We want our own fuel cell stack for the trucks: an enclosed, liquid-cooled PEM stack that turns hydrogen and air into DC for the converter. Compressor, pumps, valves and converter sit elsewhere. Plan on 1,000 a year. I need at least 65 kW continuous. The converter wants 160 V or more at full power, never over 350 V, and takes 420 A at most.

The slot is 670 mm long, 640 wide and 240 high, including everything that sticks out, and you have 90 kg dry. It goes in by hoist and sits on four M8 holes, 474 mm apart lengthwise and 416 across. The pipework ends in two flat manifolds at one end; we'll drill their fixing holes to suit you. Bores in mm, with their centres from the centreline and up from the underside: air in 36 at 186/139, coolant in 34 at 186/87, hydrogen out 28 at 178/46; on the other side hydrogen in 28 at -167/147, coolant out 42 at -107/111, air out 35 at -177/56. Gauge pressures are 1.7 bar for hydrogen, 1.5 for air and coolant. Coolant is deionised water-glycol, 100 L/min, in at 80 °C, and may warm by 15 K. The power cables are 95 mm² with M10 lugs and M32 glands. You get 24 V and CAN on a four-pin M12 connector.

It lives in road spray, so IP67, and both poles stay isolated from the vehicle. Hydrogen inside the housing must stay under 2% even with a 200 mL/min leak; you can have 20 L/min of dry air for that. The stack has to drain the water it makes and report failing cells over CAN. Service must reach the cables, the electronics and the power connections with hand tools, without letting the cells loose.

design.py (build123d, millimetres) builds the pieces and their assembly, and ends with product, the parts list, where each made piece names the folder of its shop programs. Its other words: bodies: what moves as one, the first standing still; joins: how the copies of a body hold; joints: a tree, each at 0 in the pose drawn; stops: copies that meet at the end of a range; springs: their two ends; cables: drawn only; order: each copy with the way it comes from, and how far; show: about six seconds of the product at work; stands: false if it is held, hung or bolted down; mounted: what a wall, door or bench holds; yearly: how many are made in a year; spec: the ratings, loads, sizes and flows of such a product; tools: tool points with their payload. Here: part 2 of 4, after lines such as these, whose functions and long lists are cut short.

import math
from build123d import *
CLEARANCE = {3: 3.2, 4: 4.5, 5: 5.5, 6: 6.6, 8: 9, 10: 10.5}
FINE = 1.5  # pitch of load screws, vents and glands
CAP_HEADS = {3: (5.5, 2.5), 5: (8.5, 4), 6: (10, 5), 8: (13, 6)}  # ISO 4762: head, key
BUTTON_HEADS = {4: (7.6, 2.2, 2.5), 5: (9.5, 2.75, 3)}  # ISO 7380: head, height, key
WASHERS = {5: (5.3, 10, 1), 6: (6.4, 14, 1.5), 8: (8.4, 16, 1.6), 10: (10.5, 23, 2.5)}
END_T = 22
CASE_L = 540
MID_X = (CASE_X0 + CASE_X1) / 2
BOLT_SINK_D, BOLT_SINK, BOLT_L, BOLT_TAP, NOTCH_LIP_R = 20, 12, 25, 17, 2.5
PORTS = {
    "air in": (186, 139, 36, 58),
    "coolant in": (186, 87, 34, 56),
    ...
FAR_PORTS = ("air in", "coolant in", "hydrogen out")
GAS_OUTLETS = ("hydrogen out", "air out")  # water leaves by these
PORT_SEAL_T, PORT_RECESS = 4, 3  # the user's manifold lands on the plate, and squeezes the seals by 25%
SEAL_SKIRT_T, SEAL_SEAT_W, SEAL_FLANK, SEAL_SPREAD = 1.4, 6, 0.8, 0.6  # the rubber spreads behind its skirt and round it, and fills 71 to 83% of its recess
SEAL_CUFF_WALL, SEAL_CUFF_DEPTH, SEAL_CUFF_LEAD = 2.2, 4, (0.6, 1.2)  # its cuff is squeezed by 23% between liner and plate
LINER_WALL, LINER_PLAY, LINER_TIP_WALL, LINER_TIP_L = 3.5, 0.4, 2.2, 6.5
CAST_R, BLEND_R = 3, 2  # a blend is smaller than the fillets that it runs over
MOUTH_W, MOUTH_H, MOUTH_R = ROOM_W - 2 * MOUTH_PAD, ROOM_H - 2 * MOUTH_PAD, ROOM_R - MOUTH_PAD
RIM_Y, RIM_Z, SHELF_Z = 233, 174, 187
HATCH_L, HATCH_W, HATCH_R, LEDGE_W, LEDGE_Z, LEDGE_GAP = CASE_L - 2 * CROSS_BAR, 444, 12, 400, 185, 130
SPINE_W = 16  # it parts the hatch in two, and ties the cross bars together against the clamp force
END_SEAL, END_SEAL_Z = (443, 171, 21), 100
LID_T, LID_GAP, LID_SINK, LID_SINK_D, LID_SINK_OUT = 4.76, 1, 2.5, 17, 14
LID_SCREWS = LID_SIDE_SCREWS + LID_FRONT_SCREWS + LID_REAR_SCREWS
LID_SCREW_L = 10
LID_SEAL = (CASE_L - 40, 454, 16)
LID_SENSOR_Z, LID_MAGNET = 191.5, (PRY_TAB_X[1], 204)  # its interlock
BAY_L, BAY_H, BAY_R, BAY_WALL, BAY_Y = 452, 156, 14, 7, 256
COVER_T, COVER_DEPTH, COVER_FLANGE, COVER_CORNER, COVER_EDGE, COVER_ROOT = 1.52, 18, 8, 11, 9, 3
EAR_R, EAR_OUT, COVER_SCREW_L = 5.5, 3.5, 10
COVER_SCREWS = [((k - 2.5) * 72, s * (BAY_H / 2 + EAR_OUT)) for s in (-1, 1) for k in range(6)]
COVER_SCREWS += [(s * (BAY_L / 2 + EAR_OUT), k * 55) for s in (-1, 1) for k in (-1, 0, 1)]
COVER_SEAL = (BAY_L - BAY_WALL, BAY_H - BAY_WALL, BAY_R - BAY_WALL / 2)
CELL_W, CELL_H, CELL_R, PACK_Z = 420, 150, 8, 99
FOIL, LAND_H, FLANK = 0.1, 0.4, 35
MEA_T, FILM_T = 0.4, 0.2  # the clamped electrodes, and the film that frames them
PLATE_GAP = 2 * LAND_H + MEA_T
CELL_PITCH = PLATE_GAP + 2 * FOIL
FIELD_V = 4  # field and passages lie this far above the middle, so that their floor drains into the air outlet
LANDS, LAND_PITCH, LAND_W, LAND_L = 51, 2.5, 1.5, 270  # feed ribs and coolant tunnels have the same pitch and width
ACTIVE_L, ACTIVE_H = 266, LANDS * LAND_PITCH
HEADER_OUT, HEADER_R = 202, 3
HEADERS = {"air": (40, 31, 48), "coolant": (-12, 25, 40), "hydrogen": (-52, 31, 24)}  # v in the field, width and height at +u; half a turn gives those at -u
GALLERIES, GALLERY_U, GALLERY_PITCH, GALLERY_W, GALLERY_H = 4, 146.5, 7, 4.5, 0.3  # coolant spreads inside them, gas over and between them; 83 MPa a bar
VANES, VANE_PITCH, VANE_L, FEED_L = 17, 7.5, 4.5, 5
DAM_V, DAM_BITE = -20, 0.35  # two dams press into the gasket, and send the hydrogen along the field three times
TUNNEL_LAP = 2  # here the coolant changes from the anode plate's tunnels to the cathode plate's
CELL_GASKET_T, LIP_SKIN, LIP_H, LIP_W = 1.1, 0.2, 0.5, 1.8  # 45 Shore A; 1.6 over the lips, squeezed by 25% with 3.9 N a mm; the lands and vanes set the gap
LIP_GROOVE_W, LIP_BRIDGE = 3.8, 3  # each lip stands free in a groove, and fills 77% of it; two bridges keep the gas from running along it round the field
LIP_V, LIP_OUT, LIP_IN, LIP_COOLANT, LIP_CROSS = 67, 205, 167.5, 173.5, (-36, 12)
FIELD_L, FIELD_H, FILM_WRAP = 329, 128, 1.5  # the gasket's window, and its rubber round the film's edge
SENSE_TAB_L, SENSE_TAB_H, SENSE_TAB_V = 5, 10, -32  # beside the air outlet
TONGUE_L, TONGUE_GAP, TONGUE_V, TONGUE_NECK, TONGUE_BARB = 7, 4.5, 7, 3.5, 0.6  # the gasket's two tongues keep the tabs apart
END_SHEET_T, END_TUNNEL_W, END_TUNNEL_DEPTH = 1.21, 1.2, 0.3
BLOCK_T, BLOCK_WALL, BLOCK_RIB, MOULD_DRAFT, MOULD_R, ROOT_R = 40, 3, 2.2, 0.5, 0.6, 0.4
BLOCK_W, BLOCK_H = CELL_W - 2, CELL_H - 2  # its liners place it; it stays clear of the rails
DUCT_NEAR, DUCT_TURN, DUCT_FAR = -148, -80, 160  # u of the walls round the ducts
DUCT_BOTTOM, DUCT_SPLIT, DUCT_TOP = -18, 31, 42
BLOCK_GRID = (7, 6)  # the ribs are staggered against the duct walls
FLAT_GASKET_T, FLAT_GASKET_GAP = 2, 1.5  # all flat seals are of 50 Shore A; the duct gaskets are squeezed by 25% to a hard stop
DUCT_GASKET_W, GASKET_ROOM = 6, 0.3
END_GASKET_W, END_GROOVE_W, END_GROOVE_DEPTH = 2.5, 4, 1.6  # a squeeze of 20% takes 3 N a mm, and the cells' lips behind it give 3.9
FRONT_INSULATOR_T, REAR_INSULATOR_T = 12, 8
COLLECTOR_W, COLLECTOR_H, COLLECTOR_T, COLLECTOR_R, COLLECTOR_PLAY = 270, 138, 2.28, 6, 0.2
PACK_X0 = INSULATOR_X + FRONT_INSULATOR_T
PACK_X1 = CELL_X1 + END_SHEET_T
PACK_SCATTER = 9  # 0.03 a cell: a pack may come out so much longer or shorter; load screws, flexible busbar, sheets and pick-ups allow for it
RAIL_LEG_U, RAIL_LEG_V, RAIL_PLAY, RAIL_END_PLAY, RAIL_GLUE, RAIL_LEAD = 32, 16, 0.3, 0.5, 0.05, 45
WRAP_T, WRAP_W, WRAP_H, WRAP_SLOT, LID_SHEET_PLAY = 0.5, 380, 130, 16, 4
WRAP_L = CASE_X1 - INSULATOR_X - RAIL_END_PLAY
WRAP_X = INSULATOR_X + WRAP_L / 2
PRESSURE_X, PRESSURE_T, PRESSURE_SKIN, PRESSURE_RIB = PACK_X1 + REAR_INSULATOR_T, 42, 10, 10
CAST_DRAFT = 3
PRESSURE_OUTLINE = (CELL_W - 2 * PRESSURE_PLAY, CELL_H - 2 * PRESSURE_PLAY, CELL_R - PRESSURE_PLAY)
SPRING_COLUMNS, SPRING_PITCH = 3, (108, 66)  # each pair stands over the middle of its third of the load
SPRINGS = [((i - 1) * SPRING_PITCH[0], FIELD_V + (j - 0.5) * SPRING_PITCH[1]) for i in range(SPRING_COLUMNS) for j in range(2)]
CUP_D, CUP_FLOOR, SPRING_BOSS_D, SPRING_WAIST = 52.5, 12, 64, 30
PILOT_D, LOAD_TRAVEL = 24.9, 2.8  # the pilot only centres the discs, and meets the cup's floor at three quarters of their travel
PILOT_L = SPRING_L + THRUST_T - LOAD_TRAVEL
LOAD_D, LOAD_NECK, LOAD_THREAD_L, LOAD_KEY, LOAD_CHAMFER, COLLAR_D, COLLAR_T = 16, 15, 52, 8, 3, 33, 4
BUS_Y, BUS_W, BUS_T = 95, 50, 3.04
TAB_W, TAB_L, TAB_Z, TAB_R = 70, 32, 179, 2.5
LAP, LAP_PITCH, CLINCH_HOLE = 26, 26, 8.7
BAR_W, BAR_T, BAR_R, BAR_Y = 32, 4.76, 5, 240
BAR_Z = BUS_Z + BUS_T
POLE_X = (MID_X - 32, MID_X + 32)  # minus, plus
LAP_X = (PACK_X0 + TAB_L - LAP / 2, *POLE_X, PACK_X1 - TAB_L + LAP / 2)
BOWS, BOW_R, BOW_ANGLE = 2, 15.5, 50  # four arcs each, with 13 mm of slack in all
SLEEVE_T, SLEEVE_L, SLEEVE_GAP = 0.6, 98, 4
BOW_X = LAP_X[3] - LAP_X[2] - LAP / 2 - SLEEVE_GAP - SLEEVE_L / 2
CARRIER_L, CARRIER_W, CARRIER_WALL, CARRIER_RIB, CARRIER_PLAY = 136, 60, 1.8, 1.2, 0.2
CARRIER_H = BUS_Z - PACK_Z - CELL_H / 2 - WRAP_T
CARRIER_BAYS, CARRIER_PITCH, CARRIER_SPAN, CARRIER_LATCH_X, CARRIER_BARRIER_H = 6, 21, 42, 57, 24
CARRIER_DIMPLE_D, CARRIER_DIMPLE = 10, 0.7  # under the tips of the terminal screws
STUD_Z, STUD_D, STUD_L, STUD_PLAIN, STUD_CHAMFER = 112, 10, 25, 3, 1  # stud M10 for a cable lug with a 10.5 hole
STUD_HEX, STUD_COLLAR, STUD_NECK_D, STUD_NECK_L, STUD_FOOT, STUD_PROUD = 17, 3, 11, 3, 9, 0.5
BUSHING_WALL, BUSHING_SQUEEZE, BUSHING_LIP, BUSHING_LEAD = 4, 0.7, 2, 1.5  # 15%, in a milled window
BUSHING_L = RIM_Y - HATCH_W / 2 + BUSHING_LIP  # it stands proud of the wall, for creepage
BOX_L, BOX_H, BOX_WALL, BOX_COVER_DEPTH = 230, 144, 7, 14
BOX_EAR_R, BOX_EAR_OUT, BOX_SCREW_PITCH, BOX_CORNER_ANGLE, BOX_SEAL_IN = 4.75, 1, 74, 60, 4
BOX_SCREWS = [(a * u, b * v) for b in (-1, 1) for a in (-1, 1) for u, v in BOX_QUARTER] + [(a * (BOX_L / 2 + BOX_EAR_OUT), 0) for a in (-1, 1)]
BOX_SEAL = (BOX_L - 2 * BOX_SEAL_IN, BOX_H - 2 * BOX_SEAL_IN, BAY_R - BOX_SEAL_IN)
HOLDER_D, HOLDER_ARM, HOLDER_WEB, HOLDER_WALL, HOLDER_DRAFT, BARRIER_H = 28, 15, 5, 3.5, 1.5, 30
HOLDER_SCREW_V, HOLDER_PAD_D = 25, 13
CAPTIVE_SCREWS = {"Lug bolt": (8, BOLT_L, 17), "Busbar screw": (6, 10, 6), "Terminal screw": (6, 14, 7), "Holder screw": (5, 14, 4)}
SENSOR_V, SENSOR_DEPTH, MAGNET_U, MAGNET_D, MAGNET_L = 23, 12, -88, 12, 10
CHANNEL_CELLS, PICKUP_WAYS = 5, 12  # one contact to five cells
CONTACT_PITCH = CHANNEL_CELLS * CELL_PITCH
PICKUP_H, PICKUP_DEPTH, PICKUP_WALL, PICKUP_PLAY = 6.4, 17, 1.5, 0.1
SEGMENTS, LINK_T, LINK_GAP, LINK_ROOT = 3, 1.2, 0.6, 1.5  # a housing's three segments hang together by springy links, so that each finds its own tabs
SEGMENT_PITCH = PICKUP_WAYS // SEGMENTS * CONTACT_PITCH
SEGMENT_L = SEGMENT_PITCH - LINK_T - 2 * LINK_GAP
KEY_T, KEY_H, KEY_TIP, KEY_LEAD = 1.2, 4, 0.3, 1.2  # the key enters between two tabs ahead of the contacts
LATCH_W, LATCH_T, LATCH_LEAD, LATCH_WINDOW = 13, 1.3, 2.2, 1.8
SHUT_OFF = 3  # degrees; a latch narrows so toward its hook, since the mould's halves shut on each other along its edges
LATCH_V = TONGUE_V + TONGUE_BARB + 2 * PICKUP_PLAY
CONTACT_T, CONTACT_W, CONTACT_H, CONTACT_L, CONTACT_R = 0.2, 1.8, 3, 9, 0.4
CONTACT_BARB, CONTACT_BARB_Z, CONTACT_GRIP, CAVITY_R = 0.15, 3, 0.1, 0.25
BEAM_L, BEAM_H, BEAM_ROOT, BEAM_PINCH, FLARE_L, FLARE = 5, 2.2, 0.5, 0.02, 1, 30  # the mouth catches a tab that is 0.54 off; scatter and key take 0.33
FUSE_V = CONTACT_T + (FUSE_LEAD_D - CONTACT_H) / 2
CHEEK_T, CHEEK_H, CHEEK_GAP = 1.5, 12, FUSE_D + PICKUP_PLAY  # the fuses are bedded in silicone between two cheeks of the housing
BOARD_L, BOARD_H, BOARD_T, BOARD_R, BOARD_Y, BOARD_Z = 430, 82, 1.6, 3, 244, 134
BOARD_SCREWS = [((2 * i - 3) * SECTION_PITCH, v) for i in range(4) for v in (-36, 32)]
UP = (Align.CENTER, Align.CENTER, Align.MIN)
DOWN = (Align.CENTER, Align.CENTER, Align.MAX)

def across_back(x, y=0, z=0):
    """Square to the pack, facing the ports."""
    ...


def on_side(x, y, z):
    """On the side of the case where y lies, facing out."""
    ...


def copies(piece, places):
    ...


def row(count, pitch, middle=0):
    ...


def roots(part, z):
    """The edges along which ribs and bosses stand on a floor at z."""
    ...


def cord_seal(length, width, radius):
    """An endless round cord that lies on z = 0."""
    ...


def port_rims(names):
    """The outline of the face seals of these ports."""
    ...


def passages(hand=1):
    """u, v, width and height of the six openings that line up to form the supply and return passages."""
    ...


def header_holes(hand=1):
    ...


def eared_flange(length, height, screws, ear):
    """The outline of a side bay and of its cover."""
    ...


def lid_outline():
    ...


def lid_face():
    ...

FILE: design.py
def make_lid():
    with BuildPart() as lid:
        extrude(lid_outline(), amount=LID_T - LID_SINK)
        extrude(Plane.XY.offset(LID_T) * lid_face(), amount=-LID_SINK)
        with Locations(*[(x - MID_X, y) for x, y in LID_SCREWS]):
            Cylinder(CLEARANCE[5] / 2, LID_T, align=UP, mode=Mode.SUBTRACT)
    return lid.part


def make_lid_sheet():  # it insulates the lid from the busbars
    with BuildPart() as sheet:
        with BuildSketch():
            RectangleRounded(HATCH_L - 2 * LID_SHEET_PLAY, (HATCH_W - SPINE_W) / 2 - 2 * LID_SHEET_PLAY, HATCH_R)
            with Locations((LID_MAGNET[0] - MID_X, (HATCH_W + SPINE_W) / 4 - LID_MAGNET[1])):
                Circle(MAGNET_D / 2 + 1, mode=Mode.SUBTRACT)
        extrude(amount=WRAP_T)
    return sheet.part


def pan_form(length, height, depth, inset):
    """One face of a drawn cover, as a solid: the outer face, or the inner one for an inset of one thickness."""
    with BuildPart(mode=Mode.PRIVATE) as form:
        with Locations((0, 0, COVER_T - inset)):
            Box(length + 4 * COVER_FLANGE, height + 4 * COVER_FLANGE, 2 * COVER_T, align=DOWN)
        with BuildSketch():
            RectangleRounded(length - 2 * (COVER_FLANGE + inset), height - 2 * (COVER_FLANGE + inset), COVER_CORNER - inset)
        extrude(amount=depth - inset)
        flats = form.faces().filter_by(Axis.Z).sort_by(Axis.Z)
        fillet(flats[-2].inner_wires()[0].edges(), COVER_ROOT + inset)
        fillet(form.faces().sort_by(Axis.Z)[-1].edges(), COVER_EDGE - inset)
    return form.part


def drawn_cover(length, height, depth, screws, ear):
    with BuildPart() as cover:
        with BuildSketch():
            add(eared_flange(length, height, screws, ear))
            with Locations(*screws):
                Circle(CLEARANCE[4] / 2, mode=Mode.SUBTRACT)
        extrude(amount=depth + 1)
        add(pan_form(length, height, depth, 0), mode=Mode.INTERSECT)
        add(pan_form(length, height, depth, COVER_T), mode=Mode.SUBTRACT)
    return cover.part


def make_monitor_cover():
    return drawn_cover(BAY_L, BAY_H, COVER_DEPTH, COVER_SCREWS, EAR_R)


def make_terminal_cover():
    return drawn_cover(BOX_L, BOX_H, BOX_COVER_DEPTH, BOX_SCREWS, BOX_EAR_R)


def make_terminal_seal():
    return cord_seal(*BOX_SEAL)


def make_end_seal():
    return cord_seal(*END_SEAL)


def make_lid_seal():
    return cord_seal(*LID_SEAL)


def make_monitor_seal():
    return cord_seal(*COVER_SEAL)


def seal_seat(bore):
    """The back of a port seal: a seat that bears on the liner's end and on the floor of the recess, and a cuff that shuts the gap between them."""
    skirt, tip, (ease, lead) = PORT_RECESS - PORT_SEAL_T + SEAL_SKIRT_T, PORT_RECESS + SEAL_CUFF_DEPTH, SEAL_CUFF_LEAD
    inner, outer = row(2, SEAL_CUFF_WALL, (LINER_TIP_WALL + LINER_WALL + LINER_PLAY) / 2)
    cuff = [(outer, PORT_RECESS), (outer, tip - lead), (outer - ease, tip), (inner + ease, tip), (inner, tip - lead), (inner, PORT_RECESS)]
    with BuildPart(mode=Mode.PRIVATE) as seat:
        with BuildSketch(Plane.XZ):
            with Locations((bore / 2, 0)):
                Polygon((0, skirt), (SEAL_SEAT_W + SEAL_FLANK, skirt), (SEAL_SEAT_W, PORT_RECESS), *cuff, (SEAL_FLANK, PORT_RECESS), align=None)
        revolve(axis=Axis.Z)
    return seat.part


def seal_bores(names):
    """Place and bore of these ports, from the first of them."""
    y0, z0, *_ = PORTS[names[0]]
    return [((y - y0, z - z0), bore) for y, z, bore, _ in map(PORTS.get, names)]


def port_seal(*names):
    """A moulded face seal about the first of its ports; the plate's face is z = 0. It covers the end of the liner, so that no fluid touches aluminium."""
    with BuildPart() as seal:
        with BuildSketch(Plane.XY.offset(PORT_RECESS - PORT_SEAL_T)):
            with Locations((-PORTS[names[0]][0], -PORTS[names[0]][1])):
                add(port_rims(names))
            for place, bore in seal_bores(names):
                with Locations(place):
                    Circle(bore / 2, mode=Mode.SUBTRACT)
        extrude(amount=SEAL_SKIRT_T)
        for place, bore in seal_bores(names):
            with Locations(place):
                add(seal_seat(bore))
    return seal.part


def make_triple_port_seal():
    return port_seal(*FAR_PORTS)


def make_hydrogen_port_seal():
    return port_seal("hydrogen in")


def make_coolant_port_seal():
    return port_seal("coolant out")


def make_air_port_seal():
    return port_seal("air out")


# ---- Cell pack

def at_both_ends(features):
    """Features at +u, given from the middle of the field, and their twins half a turn on."""
    return [(end * u, FIELD_V + end * v, *sizes) for end in (1, -1) for u, v, *sizes in features]


def tunnels(gas):
    """u, v and length of the coolant's way in a half plate at +u. It passes behind each lip in the other half, so that both lips lie on flat foil."""
    v, width, height = HEADERS["coolant"]
    change = (LIP_IN + LIP_COOLANT) / 2
    inner, outer = {
        "air": (row(GALLERIES, GALLERY_PITCH, GALLERY_U)[-1], change + TUNNEL_LAP / 2),
        "hydrogen": (change - TUNNEL_LAP / 2, HEADER_OUT - width + HEADER_R),
    }[gas]
    return [((inner + outer) / 2, at, outer - inner) for at in row(int(height / LAND_PITCH), LAND_PITCH, v)]


def plate_forms(gas):
    """What the press raises on a half plate: u, v, length, width and height.

    Gas runs between the forms, coolant inside them. Feed ribs and tunnels carry the membrane's film behind the lip on its other face, and vanes carry it over the galleries.
    """
    fed_v, _, fed_h = HEADERS[gas]
    to_film, dam_l = (PLATE_GAP - FILM_T) / 2, (FIELD_L - ACTIVE_L) / 2 + DAM_BITE
    ribs = [(u, v, VANE_L) for u in row(GALLERIES - 1, GALLERY_PITCH, GALLERY_U) for v in row(VANES, VANE_PITCH)]
    ribs += [(LIP_IN, v, FEED_L) for v in row(int(fed_h / LAND_PITCH), LAND_PITCH, fed_v)] + tunnels(gas)
    if gas == "hydrogen":
        ribs.append(((ACTIVE_L + dam_l) / 2, DAM_V, dam_l))
    galleries = [(u, 0, GALLERY_W, ACTIVE_H, GALLERY_H) for u in row(GALLERIES, GALLERY_PITCH, GALLERY_U)]
    lands = [(0, v, LAND_L, LAND_W, LAND_H) for v in row(LANDS, LAND_PITCH, FIELD_V)]
    return lands + at_both_ends(galleries + [(*rib, LAND_W, to_film) for rib in ribs])


def plate_relief(gas, hand, lift):
    """The raised forms on the coolant face (lift 0: the punch), or on the gas face (lift FOIL: the die)."""
    grow = 2 * lift * math.tan(math.radians(45 - FLANK / 2))
    ridges = []
    for u, v, length, width, height in plate_forms(gas):
        foot = Pos(hand * u, v, lift) * Face.make_rect(length + grow, width + grow)
        ridges.append(extrude(foot, amount=height, taper=FLANK, mode=Mode.PRIVATE))
    return ridges


def plate_outline(hand, tab):
    with BuildSketch(mode=Mode.PRIVATE) as outline:
        RectangleRounded(CELL_W, CELL_H, CELL_R)
        if tab:
            with Locations((-hand * CELL_W / 2, SENSE_TAB_V)):
                Rectangle(2 * SENSE_TAB_L, SENSE_TAB_H)
    return outline.sketch


def half_plate(gas, hand):
    """The face that is laser welded to the other half is z = 0."""
    with BuildPart() as plate:
        extrude(plate_outline(hand, gas == "air"), amount=FOIL)
        add(plate_relief(gas, hand, FOIL))
        add(plate_relief(gas, hand, 0), mode=Mode.SUBTRACT)
        extrude(header_holes(hand=hand), amount=CELL_PITCH, mode=Mode.SUBTRACT)
    return plate.part


def make_anode_plate():
    return half_plate("hydrogen", 1)


def make_cathode_plate():
    """It faces the ports, and carries the cell's sensing tab."""
    return half_plate("air", -1)


def cell_sheet(thickness):
    """A flat piece with the outline of a cell."""
    with BuildPart(mode=Mode.PRIVATE) as sheet:
        with BuildSketch():
            RectangleRounded(CELL_W, CELL_H, CELL_R)
        extrude(amount=thickness)
    return sheet.part


def lip_track(width, corner):
    """The track of the seal lips: round the field, round each of the six passages, and a second bar before the coolant's."""
    edges = (-LIP_V, *LIP_CROSS, LIP_V)
    rooms = [(LIP_IN, LIP_OUT, *edges[:2]), (LIP_IN, LIP_COOLANT, *LIP_CROSS), (LIP_COOLANT, LIP_OUT, *LIP_CROSS), (LIP_IN, LIP_OUT, *edges[2:])]
    with BuildSketch(mode=Mode.PRIVATE) as track:
        with Locations((0, FIELD_V)):
            RectangleRounded(2 * LIP_OUT + width, 2 * LIP_V + width, HEADER_R + (LIP_W + width) / 2)
            Rectangle(2 * LIP_IN - width, 2 * LIP_V - width, mode=Mode.SUBTRACT)
        for inner, outer, low, high in rooms:
            with Locations(*at_both_ends([((inner + outer) / 2, (low + high) / 2)])):
                Rectangle(outer - inner - width, high - low - width, mode=Mode.SUBTRACT)
        if corner:
            fillet([c for room in track.face().inner_wires() for c in room.vertices()], corner)
    return track.sketch


def lip_groove():
    with BuildSketch(mode=Mode.PRIVATE) as room:
        add(lip_track(LIP_GROOVE_W, 0))
        with Locations((0, FIELD_V)):
            Rectangle(LIP_BRIDGE, 2 * LIP_V, mode=Mode.SUBTRACT)
    return room.sketch


def cell_frame(inset):
    """The outline of the gasket, or so far inside it that of the film. Both fill the two tongues, behind whose barbs the pick-up latches."""
    inner, tip = TONGUE_GAP / 2, TONGUE_V + TONGUE_BARB
    tongue = [(inset, inner), (inset, TONGUE_V), (-TONGUE_NECK, TONGUE_V), (-TONGUE_NECK, tip), (-TONGUE_NECK - 1, tip), (-TONGUE_L, TONGUE_V - TONGUE_BARB), (-TONGUE_L, inner)]
    with BuildSketch(mode=Mode.PRIVATE) as frame:
        with Locations((-CELL_W / 2, SENSE_TAB_V)):
            Polygon(*tongue, align=None)
            Polygon(*[(u, -v) for u, v in reversed(tongue)], align=None)
        RectangleRounded(CELL_W - 2 * inset, CELL_H - 2 * inset, CELL_R - inset)
        add(header_holes(), mode=Mode.SUBTRACT)
    return frame.sketch


def make_cell_gasket():
    """It is moulded onto both faces of the membrane's film and round its edge; +z faces the cathode plate."""
    coolant_v, _, coolant_h = HEADERS["coolant"]
    field, passage, foot = ACTIVE_L / 2, HEADER_OUT - 2 * HEADER_R, (LIP_W + 1) / 2
    with BuildPart() as gasket:
        with BuildSketch():
            add(cell_frame(0))
            with Locations((0, FIELD_V)):
                Rectangle(FIELD_L, FIELD_H, mode=Mode.SUBTRACT)
        extrude(amount=CELL_GASKET_T / 2, both=True)
        for gas, side, bare in (("air", 1, (field, LIP_COOLANT - foot)), ("hydrogen", -1, (LIP_IN + foot, passage))):
            floor = Pos(0, 0, side * (FILM_T / 2 + LIP_SKIN))
            extrude(floor * lip_groove(), amount=side * LIP_H, mode=Mode.SUBTRACT)
            extrude(floor * lip_track(LIP_W, LIP_W / 2), amount=side * LIP_H, taper=FLANK)
            # The film is bare at the two gates of this face's gas, and over the plate's coolant tunnels
            gate_v, _, gate_h = HEADERS[gas]
            with BuildSketch(Plane.XY.offset(side * FILM_T / 2)):
                for (inner, outer), v, height in (((field, passage), gate_v, gate_h), (bare, coolant_v, coolant_h)):
                    with Locations(*at_both_ends([((inner + outer) / 2, v)])):
                        Rectangle(outer - inner, height)
            extrude(amount=side * CELL_GASKET_T, mode=Mode.SUBTRACT)
        add(make_membrane_electrode_assembly(), mode=Mode.SUBTRACT)
    return gasket.part


def make_membrane_electrode_assembly():
    """Coated membrane between two carbon paper diffusion layers, at its clamped thickness. Its frame of PEN film runs under every lip and round the passages."""
    with BuildPart() as mea:
        extrude(cell_frame(FILM_WRAP), amount=FILM_T / 2, both=True)
        with Locations((0, FIELD_V)):
            Box(ACTIVE_L, ACTIVE_H, MEA_T)
    return mea.part


def end_tunnels(gas, hand):
    """Grooves in an end sheet, which stand in for the tunnels of the half plate for this gas."""
    with BuildSketch(mode=Mode.PRIVATE) as grooves:
        for u, v, length in at_both_ends(tunnels(gas)):
            with Locations((hand * u, v)):
                Rectangle(length, END_TUNNEL_W)
    return grooves.sketch


def make_front_end_sheet():
    """The flat back of the first anode plate. Its tab takes the monitor's reference lead."""
    with BuildPart() as sheet:
        extrude(plate_outline(1, True), amount=END_SHEET_T)
        extrude(header_holes(), amount=END_SHEET_T, mode=Mode.SUBTRACT)
        extrude(Plane.XY.offset(END_SHEET_T) * end_tunnels("air", 1), amount=-END_TUNNEL_DEPTH, mode=Mode.SUBTRACT)
    return sheet.part


def make_rear_end_sheet():
    """The flat back of the last cathode plate. It faces the ports, and closes all six passages."""
    with BuildPart() as sheet:
        add(cell_sheet(END_SHEET_T))
        extrude(Plane.XY.offset(END_SHEET_T) * end_tunnels("hydrogen", -1), amount=-END_TUNNEL_DEPTH, mode=Mode.SUBTRACT)
    return sheet.part


def end_gasket_track(width):
    """Round the three passages at +u, in line with the cells' lips. The middle of the field is the origin."""
    edges, middle, span, radius = (-LIP_V, *LIP_CROSS, LIP_V), (LIP_IN + LIP_OUT) / 2, LIP_OUT - LIP_IN, HEADER_R + LIP_W / 2
    with BuildSketch(mode=Mode.PRIVATE) as track:
        with Locations((middle, 0)):
            RectangleRounded(span + width, 2 * LIP_V + width, radius + width / 2)
        for low, high in zip(edges, edges[1:]):
            with Locations((middle, (low + high) / 2)):
                RectangleRounded(span - width, high - low - width, radius - width / 2, mode=Mode.SUBTRACT)
    return track.sketch


def make_end_gasket():
    with BuildPart() as gasket:
        extrude(end_gasket_track(END_GASKET_W), amount=FLAT_GASKET_T)
    return gasket.part


def collector_recess(hand):
    with BuildSketch(mode=Mode.PRIVATE) as recess:
        RectangleRounded(COLLECTOR_W + 2 * COLLECTOR_PLAY, COLLECTOR_H + 2 * COLLECTOR_PLAY, COLLECTOR_R)
        with Locations((hand * BUS_Y, CELL_H / 2)):
            RectangleRounded(TAB_W + 2 * COLLECTOR_PLAY, TAB_L, COLLECTOR_R)
    return recess.sketch


def insulator_holes():
    """The six passages. That of the coolant outlet ends under the gasket that parts its duct from the hydrogen inlet's."""
    with BuildSketch(mode=Mode.PRIVATE) as holes:
        for u, v, width, height in passages():
            low = v - height / 2
            if u < 0 and low < DUCT_SPLIT < low + height:
                height = DUCT_SPLIT - DUCT_GASKET_W / 2 - low
            with Locations((u, low + height / 2)):
                RectangleRounded(width, height, HEADER_R)
    return holes.sketch


def make_front_insulator():
    with BuildPart() as insulator:
        add(cell_sheet(FRONT_INSULATOR_T))
        extrude(insulator_holes(), amount=FRONT_INSULATOR_T, mode=Mode.SUBTRACT)
        extrude(Plane.XY.offset(FRONT_INSULATOR_T) * collector_recess(1), amount=-COLLECTOR_T, mode=Mode.SUBTRACT)
        with BuildSketch(Plane((0, FIELD_V, FRONT_INSULATOR_T))):
            for turn in (0, 180):
                add(end_gasket_track(END_GROOVE_W), rotation=turn)
        extrude(amount=-END_GROOVE_DEPTH, mode=Mode.SUBTRACT)
    return insulator.part


def make_rear_insulator():
    with BuildPart() as insulator:
        add(cell_sheet(REAR_INSULATOR_T))
        extrude(Plane.XY.offset(REAR_INSULATOR_T) * collector_recess(-1), amount=-COLLECTOR_T, mode=Mode.SUBTRACT)
    return insulator.part


def bent_strip(first, second, thickness, radius):
    """The side view of a square bend: its inside corner is the origin, and its legs run along +x and -y."""
    with BuildSketch(mode=Mode.PRIVATE) as side:
        Polygon((0, 0), (first, 0), (first, thickness), (-thickness, thickness), (-thickness, -second), (0, -second), align=None)
        fillet(side.vertices().sort_by_distance((0, 0, 0))[0], radius)
        fillet(side.vertices().sort_by_distance((-thickness, thickness, 0))[0], radius + thickness)
    return side.sketch


def collector(hand):
    """It lies dry between the passages, with its face on z = 0. The tab folds over the cells, so that the case passes it."""
    rise = TAB_Z - PACK_Z
    with BuildPart() as plate:
        with BuildSketch():
            RectangleRounded(COLLECTOR_W, COLLECTOR_H, COLLECTOR_R)
        extrude(amount=-COLLECTOR_T)
        side = Plane((hand * BUS_Y, rise, 0), x_dir=(0, 0, 1), z_dir=(-1, 0, 0))
        extrude(side * bent_strip(TAB_L, rise, COLLECTOR_T, TAB_R), amount=TAB_W / 2, both=True)
        with BuildSketch(Plane((hand * BUS_Y, rise, TAB_L - LAP / 2), x_dir=(1, 0, 0), z_dir=(0, 1, 0))):
            with GridLocations(LAP_PITCH, 0, 2, 1):
                Circle(CLINCH_HOLE / 2)
        extrude(amount=COLLECTOR_T, mode=Mode.SUBTRACT)
    return plate.part


def make_front_collector():
    return collector(1)


def make_rear_collector():
    return collector(-1)

def ducts():
    """For each port, the middle lines of the walls round the room that leads from it to its passage."""
    u, v = (BLOCK_W - BLOCK_WALL) / 2, (BLOCK_H - BLOCK_WALL) / 2
    (low, high), roof = (FIELD_V + cross for cross in LIP_CROSS), FIELD_V - LIP_CROSS[1]
    room = lambda u0, u1, v0, v1: [(u0, v0), (u1, v0), (u1, v1), (u0, v1)]
    return {
        "air in": room(DUCT_FAR, u, high, v),
        "coolant in": room(DUCT_FAR, u, low, high),
        "hydrogen out": room(DUCT_FAR, u, -v, low),
        "hydrogen in": room(-u, DUCT_NEAR, DUCT_SPLIT, v),
        "coolant out": [(-u, roof), (DUCT_NEAR, roof), *room(DUCT_NEAR, DUCT_TURN, DUCT_BOTTOM, DUCT_TOP), (DUCT_NEAR, DUCT_SPLIT), (-u, DUCT_SPLIT)],
        "air out": room(-u, DUCT_NEAR, FIELD_V - LIP_V, roof),
    }


def duct_faces(names, inset, radius, drained=False):
    """These rooms, shrunk by inset from the middle of their walls. If drained, the floor of each gas outlet is raised to the sill of its port."""
    with BuildSketch(mode=Mode.PRIVATE) as rooms:
        for name in names:
            corners = ducts()[name]
            if drained and name in GAS_OUTLETS:
                _, z, bore, _ = PORTS[name]
                corners = [(u, max(v, z - bore / 2 - PACK_Z - inset)) for u, v in corners]
            offset(Polygon(*corners, align=None, mode=Mode.PRIVATE), -inset, kind=Kind.INTERSECTION, mode=Mode.ADD)
        fillet(rooms.vertices(), radius)
    return rooms.sketch


def liner_outside(radius):
    """A liner for a bore of this radius, from its end at z = 0. Its tip is stepped down for the cuff of the port seal."""
    length, slope = END_T - PORT_RECESS, math.tan(math.radians(MOULD_DRAFT))
    tip, root = radius + LINER_TIP_WALL, radius + LINER_WALL
    step = (tip + LINER_TIP_L * slope, LINER_TIP_L)
    with BuildPart(mode=Mode.PRIVATE) as liner:
        with BuildSketch(Plane.XZ) as side:
            Polygon((0, 0), (tip, 0), step, (root - (length - LINER_TIP_L) * slope, LINER_TIP_L), (root, length), (0, length), align=None)
            fillet(side.vertices().sort_by_distance((*step, 0))[0], MOULD_R)
        revolve(axis=Axis.Z)
    return liner.part


def make_manifold_block():
    """One moulding: the six port liners, the ducts behind them, and a grid of ribs that carries the clamp force to the port plate."""
    side, edge = (BLOCK_W - BLOCK_WALL) / 2, (BLOCK_H - BLOCK_WALL) / 2
    fields = [
        (DUCT_TURN, DUCT_FAR, -edge, edge, *BLOCK_GRID), (DUCT_NEAR, DUCT_TURN, -edge, DUCT_BOTTOM, 2, 2),
        (DUCT_NEAR, DUCT_TURN, DUCT_TOP, edge, 2, 1), (-side, DUCT_NEAR, -edge, FIELD_V - LIP_V, 1, 1),
    ]
    liner, slope = END_T - PORT_RECESS, math.tan(math.radians(MOULD_DRAFT))
    with BuildPart() as block:
        with BuildSketch(Plane.XY.offset(BLOCK_T)):
            RectangleRounded(BLOCK_W, BLOCK_H, CELL_R)
        extrude(amount=-BLOCK_T, taper=MOULD_DRAFT)
        with BuildSketch(Plane.XY.offset(BLOCK_T)):
            add(duct_faces(PORTS, BLOCK_WALL / 2, BLOCK_WALL / 2, drained=True))
            for u0, u1, v0, v1, columns, rows in fields:
                wide, tall = (u1 - u0 - BLOCK_WALL + BLOCK_RIB) / columns, (v1 - v0 - BLOCK_WALL + BLOCK_RIB) / rows
                with Locations(((u0 + u1) / 2, (v0 + v1) / 2)), GridLocations(wide, tall, columns, rows):
                    RectangleRounded(wide - BLOCK_RIB, tall - BLOCK_RIB, BLOCK_RIB / 2)
        extrude(amount=BLOCK_WALL - BLOCK_T, taper=MOULD_DRAFT, mode=Mode.SUBTRACT)
        fillet(block.edges().filter_by_position(Axis.Z, BLOCK_WALL - 0.01, BLOCK_WALL + 0.01), MOULD_R)
        # The duct walls stand back for the gaskets; the ribs are their hard stop
        extrude(Plane.XY.offset(BLOCK_T) * duct_faces(PORTS, -DUCT_GASKET_W / 2 - GASKET_ROOM, HEADER_R), amount=-FLAT_GASKET_GAP, mode=Mode.SUBTRACT)
        steps = block.faces().filter_by_position(Axis.Z, BLOCK_T - FLAT_GASKET_GAP + 0.01, BLOCK_T - 0.01)
        fillet(steps.edges().group_by(Axis.Z)[0], GASKET_ROOM)
        mouths = [(Pos(y, z - PACK_Z, -liner), bore / 2) for y, z, bore, _ in PORTS.values()]
        add([at * liner_outside(r) for at, r in mouths])
        fillet(roots(block, 0), ROOT_R)
        # The bores run on through the ducts, as gutters in the raised floors of the gas outlets
        add([at * Cone(r, r + (liner + BLOCK_T) * slope, liner + BLOCK_T, align=UP, mode=Mode.PRIVATE) for at, r in mouths], mode=Mode.SUBTRACT)
    return block.part


def duct_gasket(names):
    with BuildPart() as gasket:
        with BuildSketch():
            add(duct_faces(names, -DUCT_GASKET_W / 2, HEADER_R))
            RectangleRounded(CELL_W, CELL_H, CELL_R, mode=Mode.INTERSECT)
            add(duct_faces(names, DUCT_GASKET_W / 2, HEADER_R), mode=Mode.SUBTRACT)
        extrude(amount=FLAT_GASKET_T)
    return gasket.part


def make_far_duct_gasket():
    return duct_gasket(FAR_PORTS)


def make_near_duct_gasket():
    return duct_gasket([name for name in PORTS if name not in FAR_PORTS])


def rail_tip():
    """The saw's slanted cuts pass through this point of the rail's back, which stands out furthest."""
    radius = MOUTH_R - RAIL_GLUE
    return [(mouth - cell) / 2 - MOUTH_R + radius * math.sqrt(0.5) for mouth, cell in ((MOUTH_W, CELL_W), (MOUTH_H, CELL_H))]


def make_corner_rail():
    """It guides a corner of the pack, and laps over the edges of two insulating sheets. Its slanted ends lead the cells in. The pack's corner is the origin."""
    slope = math.tan(math.radians(RAIL_LEAD))
    with BuildPart() as rail:
        with BuildSketch():
            with Locations((-RAIL_LEG_U, -RAIL_LEG_V)):
                Rectangle(2 * RAIL_LEG_U, 2 * RAIL_LEG_V, align=Align.MIN)
            with Locations((-CELL_W / 2, -CELL_H / 2)):
                RectangleRounded(MOUTH_W - 2 * RAIL_GLUE, MOUTH_H - 2 * RAIL_GLUE, MOUTH_R - RAIL_GLUE, mode=Mode.INTERSECT)
                RectangleRounded(CELL_W + 2 * RAIL_PLAY, CELL_H + 2 * RAIL_PLAY, CELL_R - 1, mode=Mode.SUBTRACT)
                Rectangle(WRAP_W + 2 * RAIL_PLAY, CELL_H + 2 * (WRAP_T + RAIL_PLAY), mode=Mode.SUBTRACT)
                Rectangle(CELL_W + 2 * (WRAP_T + RAIL_PLAY), WRAP_H + 2 * RAIL_PLAY, mode=Mode.SUBTRACT)
        extrude(amount=CASE_L / 2, both=True)
        for end in (1, -1):
            split(bisect_by=Plane((*rail_tip(), end * (CASE_L / 2 - RAIL_END_PLAY)), z_dir=(-slope, -slope, end)), keep=Keep.BOTTOM)
    return rail.part


def wrap(width):
    """A sheet of film between the cells and the case. It is glued to the edge of the front insulator, which draws it into the rails."""
    with BuildPart(mode=Mode.PRIVATE) as sheet:
        with BuildSketch():
            RectangleRounded(WRAP_L, width, HEADER_R)
        extrude(amount=WRAP_T)
    return sheet.part


def make_bottom_sheet():
    return wrap(WRAP_W)


def make_top_sheet():
    """It lies under the busbars, with a notch at each end for a collector's tab."""
    with BuildPart() as sheet:
        add(wrap(WRAP_W))
        with BuildSketch():
            for x, side in ((PACK_X0 + RAIL_END_PLAY, Align.MAX), (PACK_X1 - PACK_SCATTER, Align.MIN)):
                with Locations((x - WRAP_X, BUS_Y)):
                    RectangleRounded(WRAP_L, TAB_W + 2 * HEADER_R, HEADER_R, align=(side, Align.CENTER))
        extrude(amount=WRAP_T, mode=Mode.SUBTRACT)
    return sheet.part


def make_far_sheet():
    return wrap(WRAP_H)


def make_near_sheet():
    """It covers the live edges behind the monitor's window. The sensing tabs travel in its slot, which is open to the rear and widens there for the signal lead."""
    with BuildPart() as sheet:
        add(wrap(WRAP_H))
        with BuildSketch():
            for x, height in ((PACK_X0 - HEADER_R, WRAP_SLOT), (PRESSURE_X, WRAP_SLOT - SENSE_TAB_V)):
                with Locations((x - WRAP_X, SENSE_TAB_V - WRAP_SLOT / 2)):
                    RectangleRounded(CASE_L, height, HEADER_R, align=Align.MIN)
        extrude(amount=WRAP_T, mode=Mode.SUBTRACT)
    return sheet.part


# ---- Clamping

def pressure_ribs():
    """The ribs that spread the force of the six spring stacks over the cell, and a boss under each."""
    with BuildSketch(mode=Mode.PRIVATE) as ribs:
        with Locations((0, FIELD_V)):
            with GridLocations(0, SPRING_PITCH[1], 1, 2):
                SlotOverall(CELL_W - 2 * PRESSURE_RIB, PRESSURE_RIB)
            with GridLocations(SPRING_PITCH[0], 0, SPRING_COLUMNS, 1):
                Rectangle(SPRING_WAIST, SPRING_PITCH[1])
        with Locations(*SPRINGS):
            Circle(SPRING_BOSS_D / 2)
        fillet([c for c in ribs.vertices() if min(math.dist((c.X, c.Y), s) for s in SPRINGS) < SPRING_BOSS_D / 2 + 0.01], 2 * CAST_R)
    return ribs.sketch


def pressure_casting(stock):
    """A gravity die casting, with so much stock on its ribs."""
    with BuildPart(mode=Mode.PRIVATE) as plate:
        with BuildSketch():
            RectangleRounded(*PRESSURE_OUTLINE)
        extrude(amount=PRESSURE_SKIN)
        extrude(Plane.XY.offset(PRESSURE_SKIN) * pressure_ribs(), amount=PRESSURE_T - PRESSURE_SKIN + stock, taper=CAST_DRAFT)
        floor = plate.edges().filter_by_position(Axis.Z, PRESSURE_SKIN - 0.01, PRESSURE_SKIN + 0.01)
        fillet([e for e in floor if abs(e.center().X) < CELL_W / 2 - CAST_R and abs(e.center().Y) < CELL_H / 2 - CAST_R], CAST_R)
    return plate.part


def make_pressure_plate():
    """Each boss is a cup, in which a spring stack lies. The ribs are milled with the cups, as the gauge face for the springs' height."""
    with BuildPart() as plate:
        add(pressure_casting(0))
        with Locations(*[(u, v, CUP_FLOOR) for u, v in SPRINGS]):
            Cylinder(CUP_D / 2, PRESSURE_T, align=UP, mode=Mode.SUBTRACT)
    return plate.part


def make_load_screw():
    """M16 x 1.5, cold headed. Its collar, at z = 0, presses a spring stack; its pointed pilot finds the discs and guides them."""
    with BuildPart() as screw:
        Cylinder(PILOT_D / 2, PILOT_L, align=DOWN)
        Cylinder(COLLAR_D / 2, COLLAR_T, align=UP)
        Cylinder(LOAD_NECK / 2, COLLAR_T + 2 * FINE, align=UP)
        with Locations((0, 0, COLLAR_T + 2 * FINE)):
            Cylinder(LOAD_D / 2, LOAD_THREAD_L - 2 * FINE, align=UP)
        chamfer(screw.edges().sort_by(Axis.Z)[0], LOAD_CHAMFER)
        with BuildSketch(Plane.XY.offset(COLLAR_T + LOAD_THREAD_L)):
            RegularPolygon(LOAD_KEY / 2, 6, major_radius=False)
        extrude(amount=-LOAD_KEY, mode=Mode.SUBTRACT)
    return screw.part


# ---- Power path and monitor

def make_minus_busbar():
    span = LAP_X[1] - LAP_X[0]
    with BuildPart() as bar:
        with BuildSketch():
            with Locations((span / 2, 0)):
                RectangleRounded(span + LAP, BUS_W, BUS_T)
            for x, d in ((0, CLEARANCE[6]), (span, CLINCH_HOLE)):
                with Locations((x, 0)), GridLocations(0, LAP_PITCH, 1, 2):
                    Circle(d / 2, mode=Mode.SUBTRACT)
        extrude(amount=BUS_T)
    return bar.part


def make_busbar_sleeve():
    with BuildPart() as sleeve:
        with BuildSketch(Plane.YZ):
            with Locations((0, BUS_T / 2)):
                RectangleRounded(BUS_W + 2 * SLEEVE_T, BUS_T + 2 * SLEEVE_T, SLEEVE_T)
                Rectangle(BUS_W, BUS_T, mode=Mode.SUBTRACT)
        extrude(amount=SLEEVE_L)
    return sleeve.part


def bowed_strip(first, last, cover=0):
    """The flexible busbar from first to last along x, under a cover so thick."""
    angle = math.radians(BOW_ANGLE)
    foot = 2 * BOW_R * math.sin(angle)
    with BuildPart(mode=Mode.PRIVATE) as strip:
        with BuildSketch(Plane.XZ):
            with BuildLine():
                for middle in row(BOWS, 2 * foot, BOW_X):
                    for z in (-cover, BUS_T + cover):
                        radius = BOW_R + BUS_T / 2 - z
                        knees = [(middle + s * (foot - radius * math.sin(angle)), z + radius * (1 - math.cos(angle))) for s in (-1, 1)]
                        RadiusArc((middle - foot, z), knees[0], -radius)
                        RadiusArc(*knees, 2 * BOW_R - radius)
                        RadiusArc(knees[1], (middle + foot, z), -radius)
                for start, end in ((BOW_X - BOWS * foot, first), (BOW_X + BOWS * foot, last)):
                    Polyline((start, -cover), (end, -cover), (end, BUS_T + cover), (start, BUS_T + cover))
            make_face()
        extrude(amount=BUS_W / 2 + cover, both=True)
    return strip.part


def make_flexible_busbar():
    """Copper foils, welded solid and tinned at the ends. The bows let the rear collector follow the pack."""
    span = LAP_X[3] - LAP_X[2]
    with BuildPart() as link:
        add(bowed_strip(-LAP / 2, span + LAP / 2))
        for x, d in ((0, CLINCH_HOLE), (span, CLEARANCE[6])):
            with Locations((x, 0, 0)), GridLocations(0, LAP_PITCH, 1, 2):
                Cylinder(d / 2, BUS_T, align=UP, mode=Mode.SUBTRACT)
    return link.part


def make_bowed_sleeve():
    with BuildPart() as sleeve:
        add(bowed_strip(BOW_X - SLEEVE_L / 2, BOW_X + SLEEVE_L / 2, SLEEVE_T))
        add(make_flexible_busbar(), mode=Mode.SUBTRACT)
    return sleeve.part


def latch(reach):
    """An arm that hangs from z = 0, with a hook on its -y side so far down."""
    lean, back = (-depth * math.tan(math.radians(MOULD_DRAFT)) for depth in (reach, reach + LATCH_LEAD))
    hook = [(lean, 0), (lean - TONGUE_BARB, 0), (lean - TONGUE_BARB, -0.5), (LATCH_T / 4, -LATCH_LEAD), (LATCH_T + back, -LATCH_LEAD)]
    with BuildPart(mode=Mode.PRIVATE) as arm:
        with BuildSketch(Plane.YZ):
            Polygon((LATCH_T, 0), (0, 0), *[(y, z - reach) for y, z in hook], align=None)
        extrude(amount=LATCH_W, both=True)
        with BuildSketch():
            Rectangle(LATCH_W, LATCH_W)
        extrude(amount=-reach - 2 * LATCH_LEAD, taper=SHUT_OFF, mode=Mode.INTERSECT)
    return arm.part


def carrier_latch_places():
    """On the floor of the busbar carrier, each with its y pointing outward."""
    return [Location((k * CARRIER_LATCH_X, s * (BUS_W / 2 + CARRIER_PLAY), 0), (0, 0, 90 - 90 * s)) for k in (-1, 1) for s in (-1, 1)]


def make_busbar_carrier():
    """Both busbars lie on its ribs and snap under its hooks; a barrier stands between the poles. Ribs and arms go down from z = 0."""
    rib_h = CARRIER_H - CARRIER_WALL
    with BuildPart() as carrier:
        with BuildSketch():
            RectangleRounded(CARRIER_L, CARRIER_W, HEADER_R)
        extrude(amount=CARRIER_WALL)
        with BuildSketch():
            RectangleRounded(CARRIER_BAYS * CARRIER_PITCH + CARRIER_RIB, CARRIER_SPAN + CARRIER_RIB, 2 * CARRIER_RIB)
        extrude(amount=-rib_h, taper=MOULD_DRAFT)
        with BuildSketch(Plane.XY.offset(-rib_h)):
            with GridLocations(CARRIER_PITCH, 0, CARRIER_BAYS, 1):
                RectangleRounded(CARRIER_PITCH - CARRIER_RIB, CARRIER_SPAN - CARRIER_RIB, CARRIER_RIB)
        extrude(amount=rib_h, taper=MOULD_DRAFT, mode=Mode.SUBTRACT)
        with BuildSketch():
            SlotOverall(CARRIER_W - 2 * CARRIER_WALL, CARRIER_WALL, rotation=90)
        extrude(amount=-CARRIER_BARRIER_H, taper=MOULD_DRAFT)
        fillet(roots(carrier, 0), MOULD_R)
        with GridLocations(POLE_X[1] - POLE_X[0], LAP_PITCH, 2, 2):
            Cone(CARRIER_DIMPLE_D / 2, CARRIER_DIMPLE_D / 2 - 2 * CARRIER_DIMPLE, CARRIER_DIMPLE, align=UP, mode=Mode.SUBTRACT)
        with Locations(*carrier_latch_places()):
            add(latch(rib_h + BUS_T + CARRIER_PLAY))
            Box(LATCH_W, LATCH_WINDOW, CARRIER_WALL, align=(Align.CENTER, Align.MAX, Align.MIN), mode=Mode.SUBTRACT)
    return carrier.part


def make_terminal_bar():
    """From a busbar out through the wall and down to its stud. The inside of the bend is the origin."""
    reach, drop = BAR_Y - BUS_Y, BAR_Z - STUD_Z
    with BuildPart() as bar:
        extrude(across_back(0) * bent_strip(reach + BUS_W / 2, drop + BAR_W / 2, BAR_T, BAR_R), amount=BAR_W / 2, both=True)
        # Round corners lead it through its bushing
        fillet(bar.edges().filter_by(Axis.Z).group_by(Axis.Y)[0] + bar.edges().filter_by(Axis.Y).group_by(Axis.Z)[0], BAR_R)
        with Locations((0, -reach, 0)), GridLocations(0, LAP_PITCH, 1, 2):
            Cylinder(CLEARANCE[6] / 2, BAR_T, align=UP, mode=Mode.SUBTRACT)
        with Locations(on_side(0, BAR_T, -drop)):
            Cylinder(CLEARANCE[10] / 2, BAR_T, align=DOWN, mode=Mode.SUBTRACT)
    return bar.part


def make_terminal_bushing():
    """It insulates a terminal bar in the wall, and seals the terminal box from the room round the cells. It goes in on its bar, whose bend then holds its lip against the wall."""
    size = (BAR_W + 2 * BUSHING_WALL, BAR_T + 2 * BUSHING_WALL)
    with BuildPart() as bushing:
        with BuildSketch():
            RectangleRounded(size[0] + 2 * BUSHING_SQUEEZE, size[1] + 2 * BUSHING_SQUEEZE, BUSHING_WALL + BUSHING_SQUEEZE)
        extrude(amount=-BUSHING_L)
        chamfer(bushing.edges().group_by(Axis.Z)[0], BUSHING_LEAD)
        with BuildSketch():
            RectangleRounded(size[0] + 2 * BUSHING_LIP, size[1] + 2 * BUSHING_LIP, BUSHING_WALL + BUSHING_LIP)
        extrude(amount=BUSHING_LIP)
        Box(BAR_W, BAR_T, BAR_W, mode=Mode.SUBTRACT)
    return bushing.part


def make_terminal_stud():
    """Turned from hexagon bar. The terminal bar bears on its collar, at z = 0, so no plastic is in the joint; the neck anchors it in the holder."""
    with BuildPart() as stud:
        with BuildSketch():
            RegularPolygon(STUD_HEX / 2, 6, major_radius=False)
        extrude(amount=-STUD_FOOT)
        with BuildSketch(Plane.XY.offset(-STUD_COLLAR)):
            Circle(STUD_HEX)
            Circle(STUD_NECK_D / 2, mode=Mode.SUBTRACT)
        extrude(amount=-STUD_NECK_L, mode=Mode.SUBTRACT)
        Cylinder(STUD_D / 2, STUD_L, align=UP)
        fillet(roots(stud, 0), ROOT_R)
        chamfer(stud.edges().sort_by(Axis.Z)[-1], STUD_CHAMFER)
    return stud.part


def moulded_studs():
    """The two studs as they stand in the holder's mould."""
    return copies(make_terminal_stud(), [Pos(x - MID_X, 0, BAR_Y - RIM_Y) for x in POLE_X])


def make_stud_holder():
    """It is moulded round the feet of both studs, with a barrier between the poles, and fixes the terminal bars to the case. It sits on its pads at z = 0."""
    poles = [(x - MID_X, 0) for x in POLE_X]
    collars = BAR_Y - RIM_Y
    with BuildPart() as holder:
        with BuildSketch() as web:
            SlotCenterToCenter(POLE_X[1] - POLE_X[0], HOLDER_D + HOLDER_WALL)
            SlotCenterToCenter(2 * HOLDER_SCREW_V, HOLDER_ARM, rotation=90)
            fillet(web.vertices().sort_by_distance((0, 0, 0))[:4], HOLDER_WEB)
        extrude(amount=HOLDER_WEB, taper=HOLDER_DRAFT)
        for reach in (collars - STUD_PROUD, collars - STUD_FOOT - HOLDER_WALL):
            with BuildSketch():
                with Locations(*poles):
                    Circle(HOLDER_D / 2)
            extrude(amount=reach, taper=HOLDER_DRAFT)
        with BuildSketch():
            SlotOverall(BAR_W, HOLDER_WALL, rotation=90)
        extrude(amount=BARRIER_H, taper=HOLDER_DRAFT)
        fillet(roots(holder, 0) + roots(holder, HOLDER_WEB), 2 * MOULD_R)
        with BuildSketch():
            with GridLocations(0, 2 * HOLDER_SCREW_V, 1, 2):
                Circle(CLEARANCE[5] / 2)
        extrude(amount=HOLDER_WEB, taper=-HOLDER_DRAFT, mode=Mode.SUBTRACT)
        add(moulded_studs(), mode=Mode.SUBTRACT)
    return holder.part


def latch_places():
    """Under the flange of a pick-up housing, each with its y pointing outward."""
    return [Location((x, s * LATCH_V, PICKUP_DEPTH - PICKUP_WALL), (0, 0, 90 - 90 * s)) for x in row(SEGMENTS, SEGMENT_PITCH) for s in (-1, 1)]


def pickup_key():
    """A pointed blade, from the foot of a segment to just above the cells' edge at z = 0."""
    with BuildPart(mode=Mode.PRIVATE) as key:
        with BuildSketch(Plane.XY.offset(TONGUE_L + PICKUP_PLAY)):
            Rectangle(KEY_T, KEY_H)
        extrude(amount=KEY_LEAD - TONGUE_L, taper=MOULD_DRAFT)
        with BuildSketch(Plane.XY.offset(PICKUP_PLAY), mode=Mode.PRIVATE) as tip:
            Rectangle(KEY_TIP, KEY_H - KEY_T)
        loft([key.faces().sort_by(Axis.Z)[0], tip.sketch], ruled=True)
    return key.part


def make_pickup_housing():
    """It carries twelve contacts and their fuses, and snaps onto the gaskets' tongues; every second cavity only keeps the walls even. The cells' edge is z = 0."""
    under, half = Plane.XY.offset(PICKUP_DEPTH - PICKUP_WALL), LATCH_V + LATCH_T
    segments = [(x, 0) for x in row(SEGMENTS, SEGMENT_PITCH)]
    cavities = [(x + aside, 0) for x, _ in segments for aside in row(2 * PICKUP_WAYS // SEGMENTS - 1, CONTACT_PITCH / 2) if aside]
    mouth = 2 * CONTACT_L * math.tan(math.radians(MOULD_DRAFT)) - CONTACT_GRIP
    with BuildPart() as housing:
        with BuildSketch(under):
            RectangleRounded(SEGMENTS * SEGMENT_PITCH - LINK_T, 2 * half, PICKUP_WALL)
        extrude(amount=PICKUP_WALL)
        with BuildSketch(under):
            with Locations(*segments):
                RectangleRounded(SEGMENT_L, PICKUP_H, 1)
        extrude(amount=TONGUE_L + PICKUP_PLAY - under.origin.Z, taper=MOULD_DRAFT)
        fillet(roots(housing, under.origin.Z), CAVITY_R)
        with BuildSketch(Plane((0, FUSE_V, PICKUP_DEPTH))):
            with GridLocations(SEGMENT_PITCH, CHEEK_GAP + CHEEK_T, SEGMENTS, 2):
                Rectangle(SEGMENT_L, CHEEK_T)
        extrude(amount=CHEEK_H, taper=MOULD_DRAFT)
        fillet(roots(housing, PICKUP_DEPTH), CAVITY_R)
        with BuildSketch(under):
            with Locations(*[(x + s * (LINK_T + LINK_GAP) / 2, s * LINK_ROOT) for x in row(SEGMENTS - 1, SEGMENT_PITCH) for s in (-1, 1)]):
                SlotOverall(2 * half, LINK_GAP, rotation=90)
        extrude(amount=2 * PICKUP_WALL, both=True, mode=Mode.SUBTRACT)
        with Locations(*segments):
            add(pickup_key())
        with Locations(*latch_places()):
            add(latch(PICKUP_DEPTH - PICKUP_WALL - TONGUE_NECK + PICKUP_PLAY))
            Box(LATCH_W, LATCH_WINDOW, PICKUP_WALL, align=(Align.CENTER, Align.MAX, Align.MIN), mode=Mode.SUBTRACT)
        for places, depth in ((cavities, CONTACT_L), (segments, under.origin.Z - TONGUE_L - PICKUP_PLAY)):  # that behind a key is blind
            with BuildSketch(Plane.XY.offset(PICKUP_DEPTH)):
                with Locations(*places):
                    RectangleRounded(CONTACT_W + mouth, CONTACT_H + mouth, CAVITY_R)
            extrude(amount=-depth, taper=MOULD_DRAFT, mode=Mode.SUBTRACT)
        # The beams pass on; the floor of each contact stops at the step
        with BuildSketch():
            with Locations((0, CONTACT_T)), Locations(*cavities):
                RectangleRounded(CONTACT_W - CONTACT_GRIP, CONTACT_H - CONTACT_GRIP - 2 * CONTACT_T, CAVITY_R - (mouth + CONTACT_GRIP) / 2)
        extrude(amount=PICKUP_DEPTH - CONTACT_L, mode=Mode.SUBTRACT)
    return housing.part


def make_sensing_contact():
    """A channel that takes the lead of its fuse, with two barbs for its cavity and two beams that pinch a tab. The beams' roots are at z = 0."""
    root, pinch, top = CONTACT_W / 2 - CONTACT_T, BEAM_PINCH / 2, CONTACT_H / 2
    beam = [(root, 0), (root, -BEAM_ROOT), (pinch, -BEAM_L), (pinch + FLARE_L * math.tan(math.radians(FLARE)), -BEAM_L - FLARE_L)]
    with BuildPart() as contact:
        with BuildSketch():
            with Locations((0, top)):
                RectangleRounded(CONTACT_W, 2 * CONTACT_H, CONTACT_R + CONTACT_T)
                RectangleRounded(2 * root, 2 * (CONTACT_H - CONTACT_T), CONTACT_R, mode=Mode.SUBTRACT)
            Rectangle(CONTACT_W, CONTACT_H, align=(Align.MIN, Align.CENTER), mode=Mode.INTERSECT)
        extrude(amount=CONTACT_L)
        with BuildSketch(Plane.XZ.offset(-top)):
            Polygon(*beam, *[(x + CONTACT_T, z) for x, z in reversed(beam)], align=None)
        extrude(amount=BEAM_H)
        with BuildSketch(Plane.YZ.offset(root)):
            Polygon((top, CONTACT_BARB_Z - 1), (top + CONTACT_BARB, CONTACT_BARB_Z), (top, CONTACT_BARB_Z), align=None)
        extrude(amount=CONTACT_T)
        mirror(about=Plane.YZ)
    return contact.part


def make_monitor_board():
    with BuildPart() as board:
        with BuildSketch():
            RectangleRounded(BOARD_L, BOARD_H, BOARD_R)
            with Locations(*BOARD_SCREWS):
                Circle(CLEARANCE[3] / 2, mode=Mode.SUBTRACT)
        extrude(amount=BOARD_T)
    return board.part


# ---- Bought parts

def cap_screw(d, length):
    """ISO 4762."""
    head, key = CAP_HEADS[d]
    with BuildPart() as screw:
        Cylinder(head / 2, d, align=UP)
        Cylinder(d / 2, length, align=DOWN)
        ends = screw.edges().filter_by(GeomType.CIRCLE).sort_by(Axis.Z)
        chamfer([ends[0], ends[-1]], d / 12)
        with BuildSketch(Plane.XY.offset(d)):
            RegularPolygon(key / 2, 6, major_radius=False)
        extrude(amount=-0.55 * d, mode=Mode.SUBTRACT)
    return screw.part


def make_end_bolt():
    return cap_screw(8, BOLT_L)


def captive_screw(name):
    """A socket screw with a captive washer, whose underside is z = 0."""
    d, length, _ = CAPTIVE_SCREWS[name]
    _, outside, thickness = WASHERS[d]
    with BuildPart() as screw:
        Cylinder(outside / 2, thickness, align=UP)
        with Locations((0, 0, thickness)):
            add(cap_screw(d, length))
    return screw.part


def make_lug_bolt():
    return captive_screw("Lug bolt")


def button_screw(d, length):
    """ISO 7380."""
    head, height, key = BUTTON_HEADS[d]
    crown, rim, point = (0.63 * key, height), (head / 2, 0.08 * d), 0.12 * d
    with BuildPart() as screw:
        with BuildSketch(Plane.XZ):
            with BuildLine():
                Polyline(crown, (0, height), (0, -length), (d / 2 - point, -length), (d / 2, point - length), (d / 2, 0), (head / 2, 0), rim)
                RadiusArc(rim, crown, -2 * height)
            make_face()
        revolve(axis=Axis.Z)
        with BuildSketch(Plane.XY.offset(height)):
            RegularPolygon(key / 2, 6, major_radius=False)
        extrude(amount=-0.6 * height, mode=Mode.SUBTRACT)
    return screw.part


def make_lid_screw():
    return button_screw(5, LID_SCREW_L)


def make_cover_screw():
    return button_screw(4, COVER_SCREW_L)
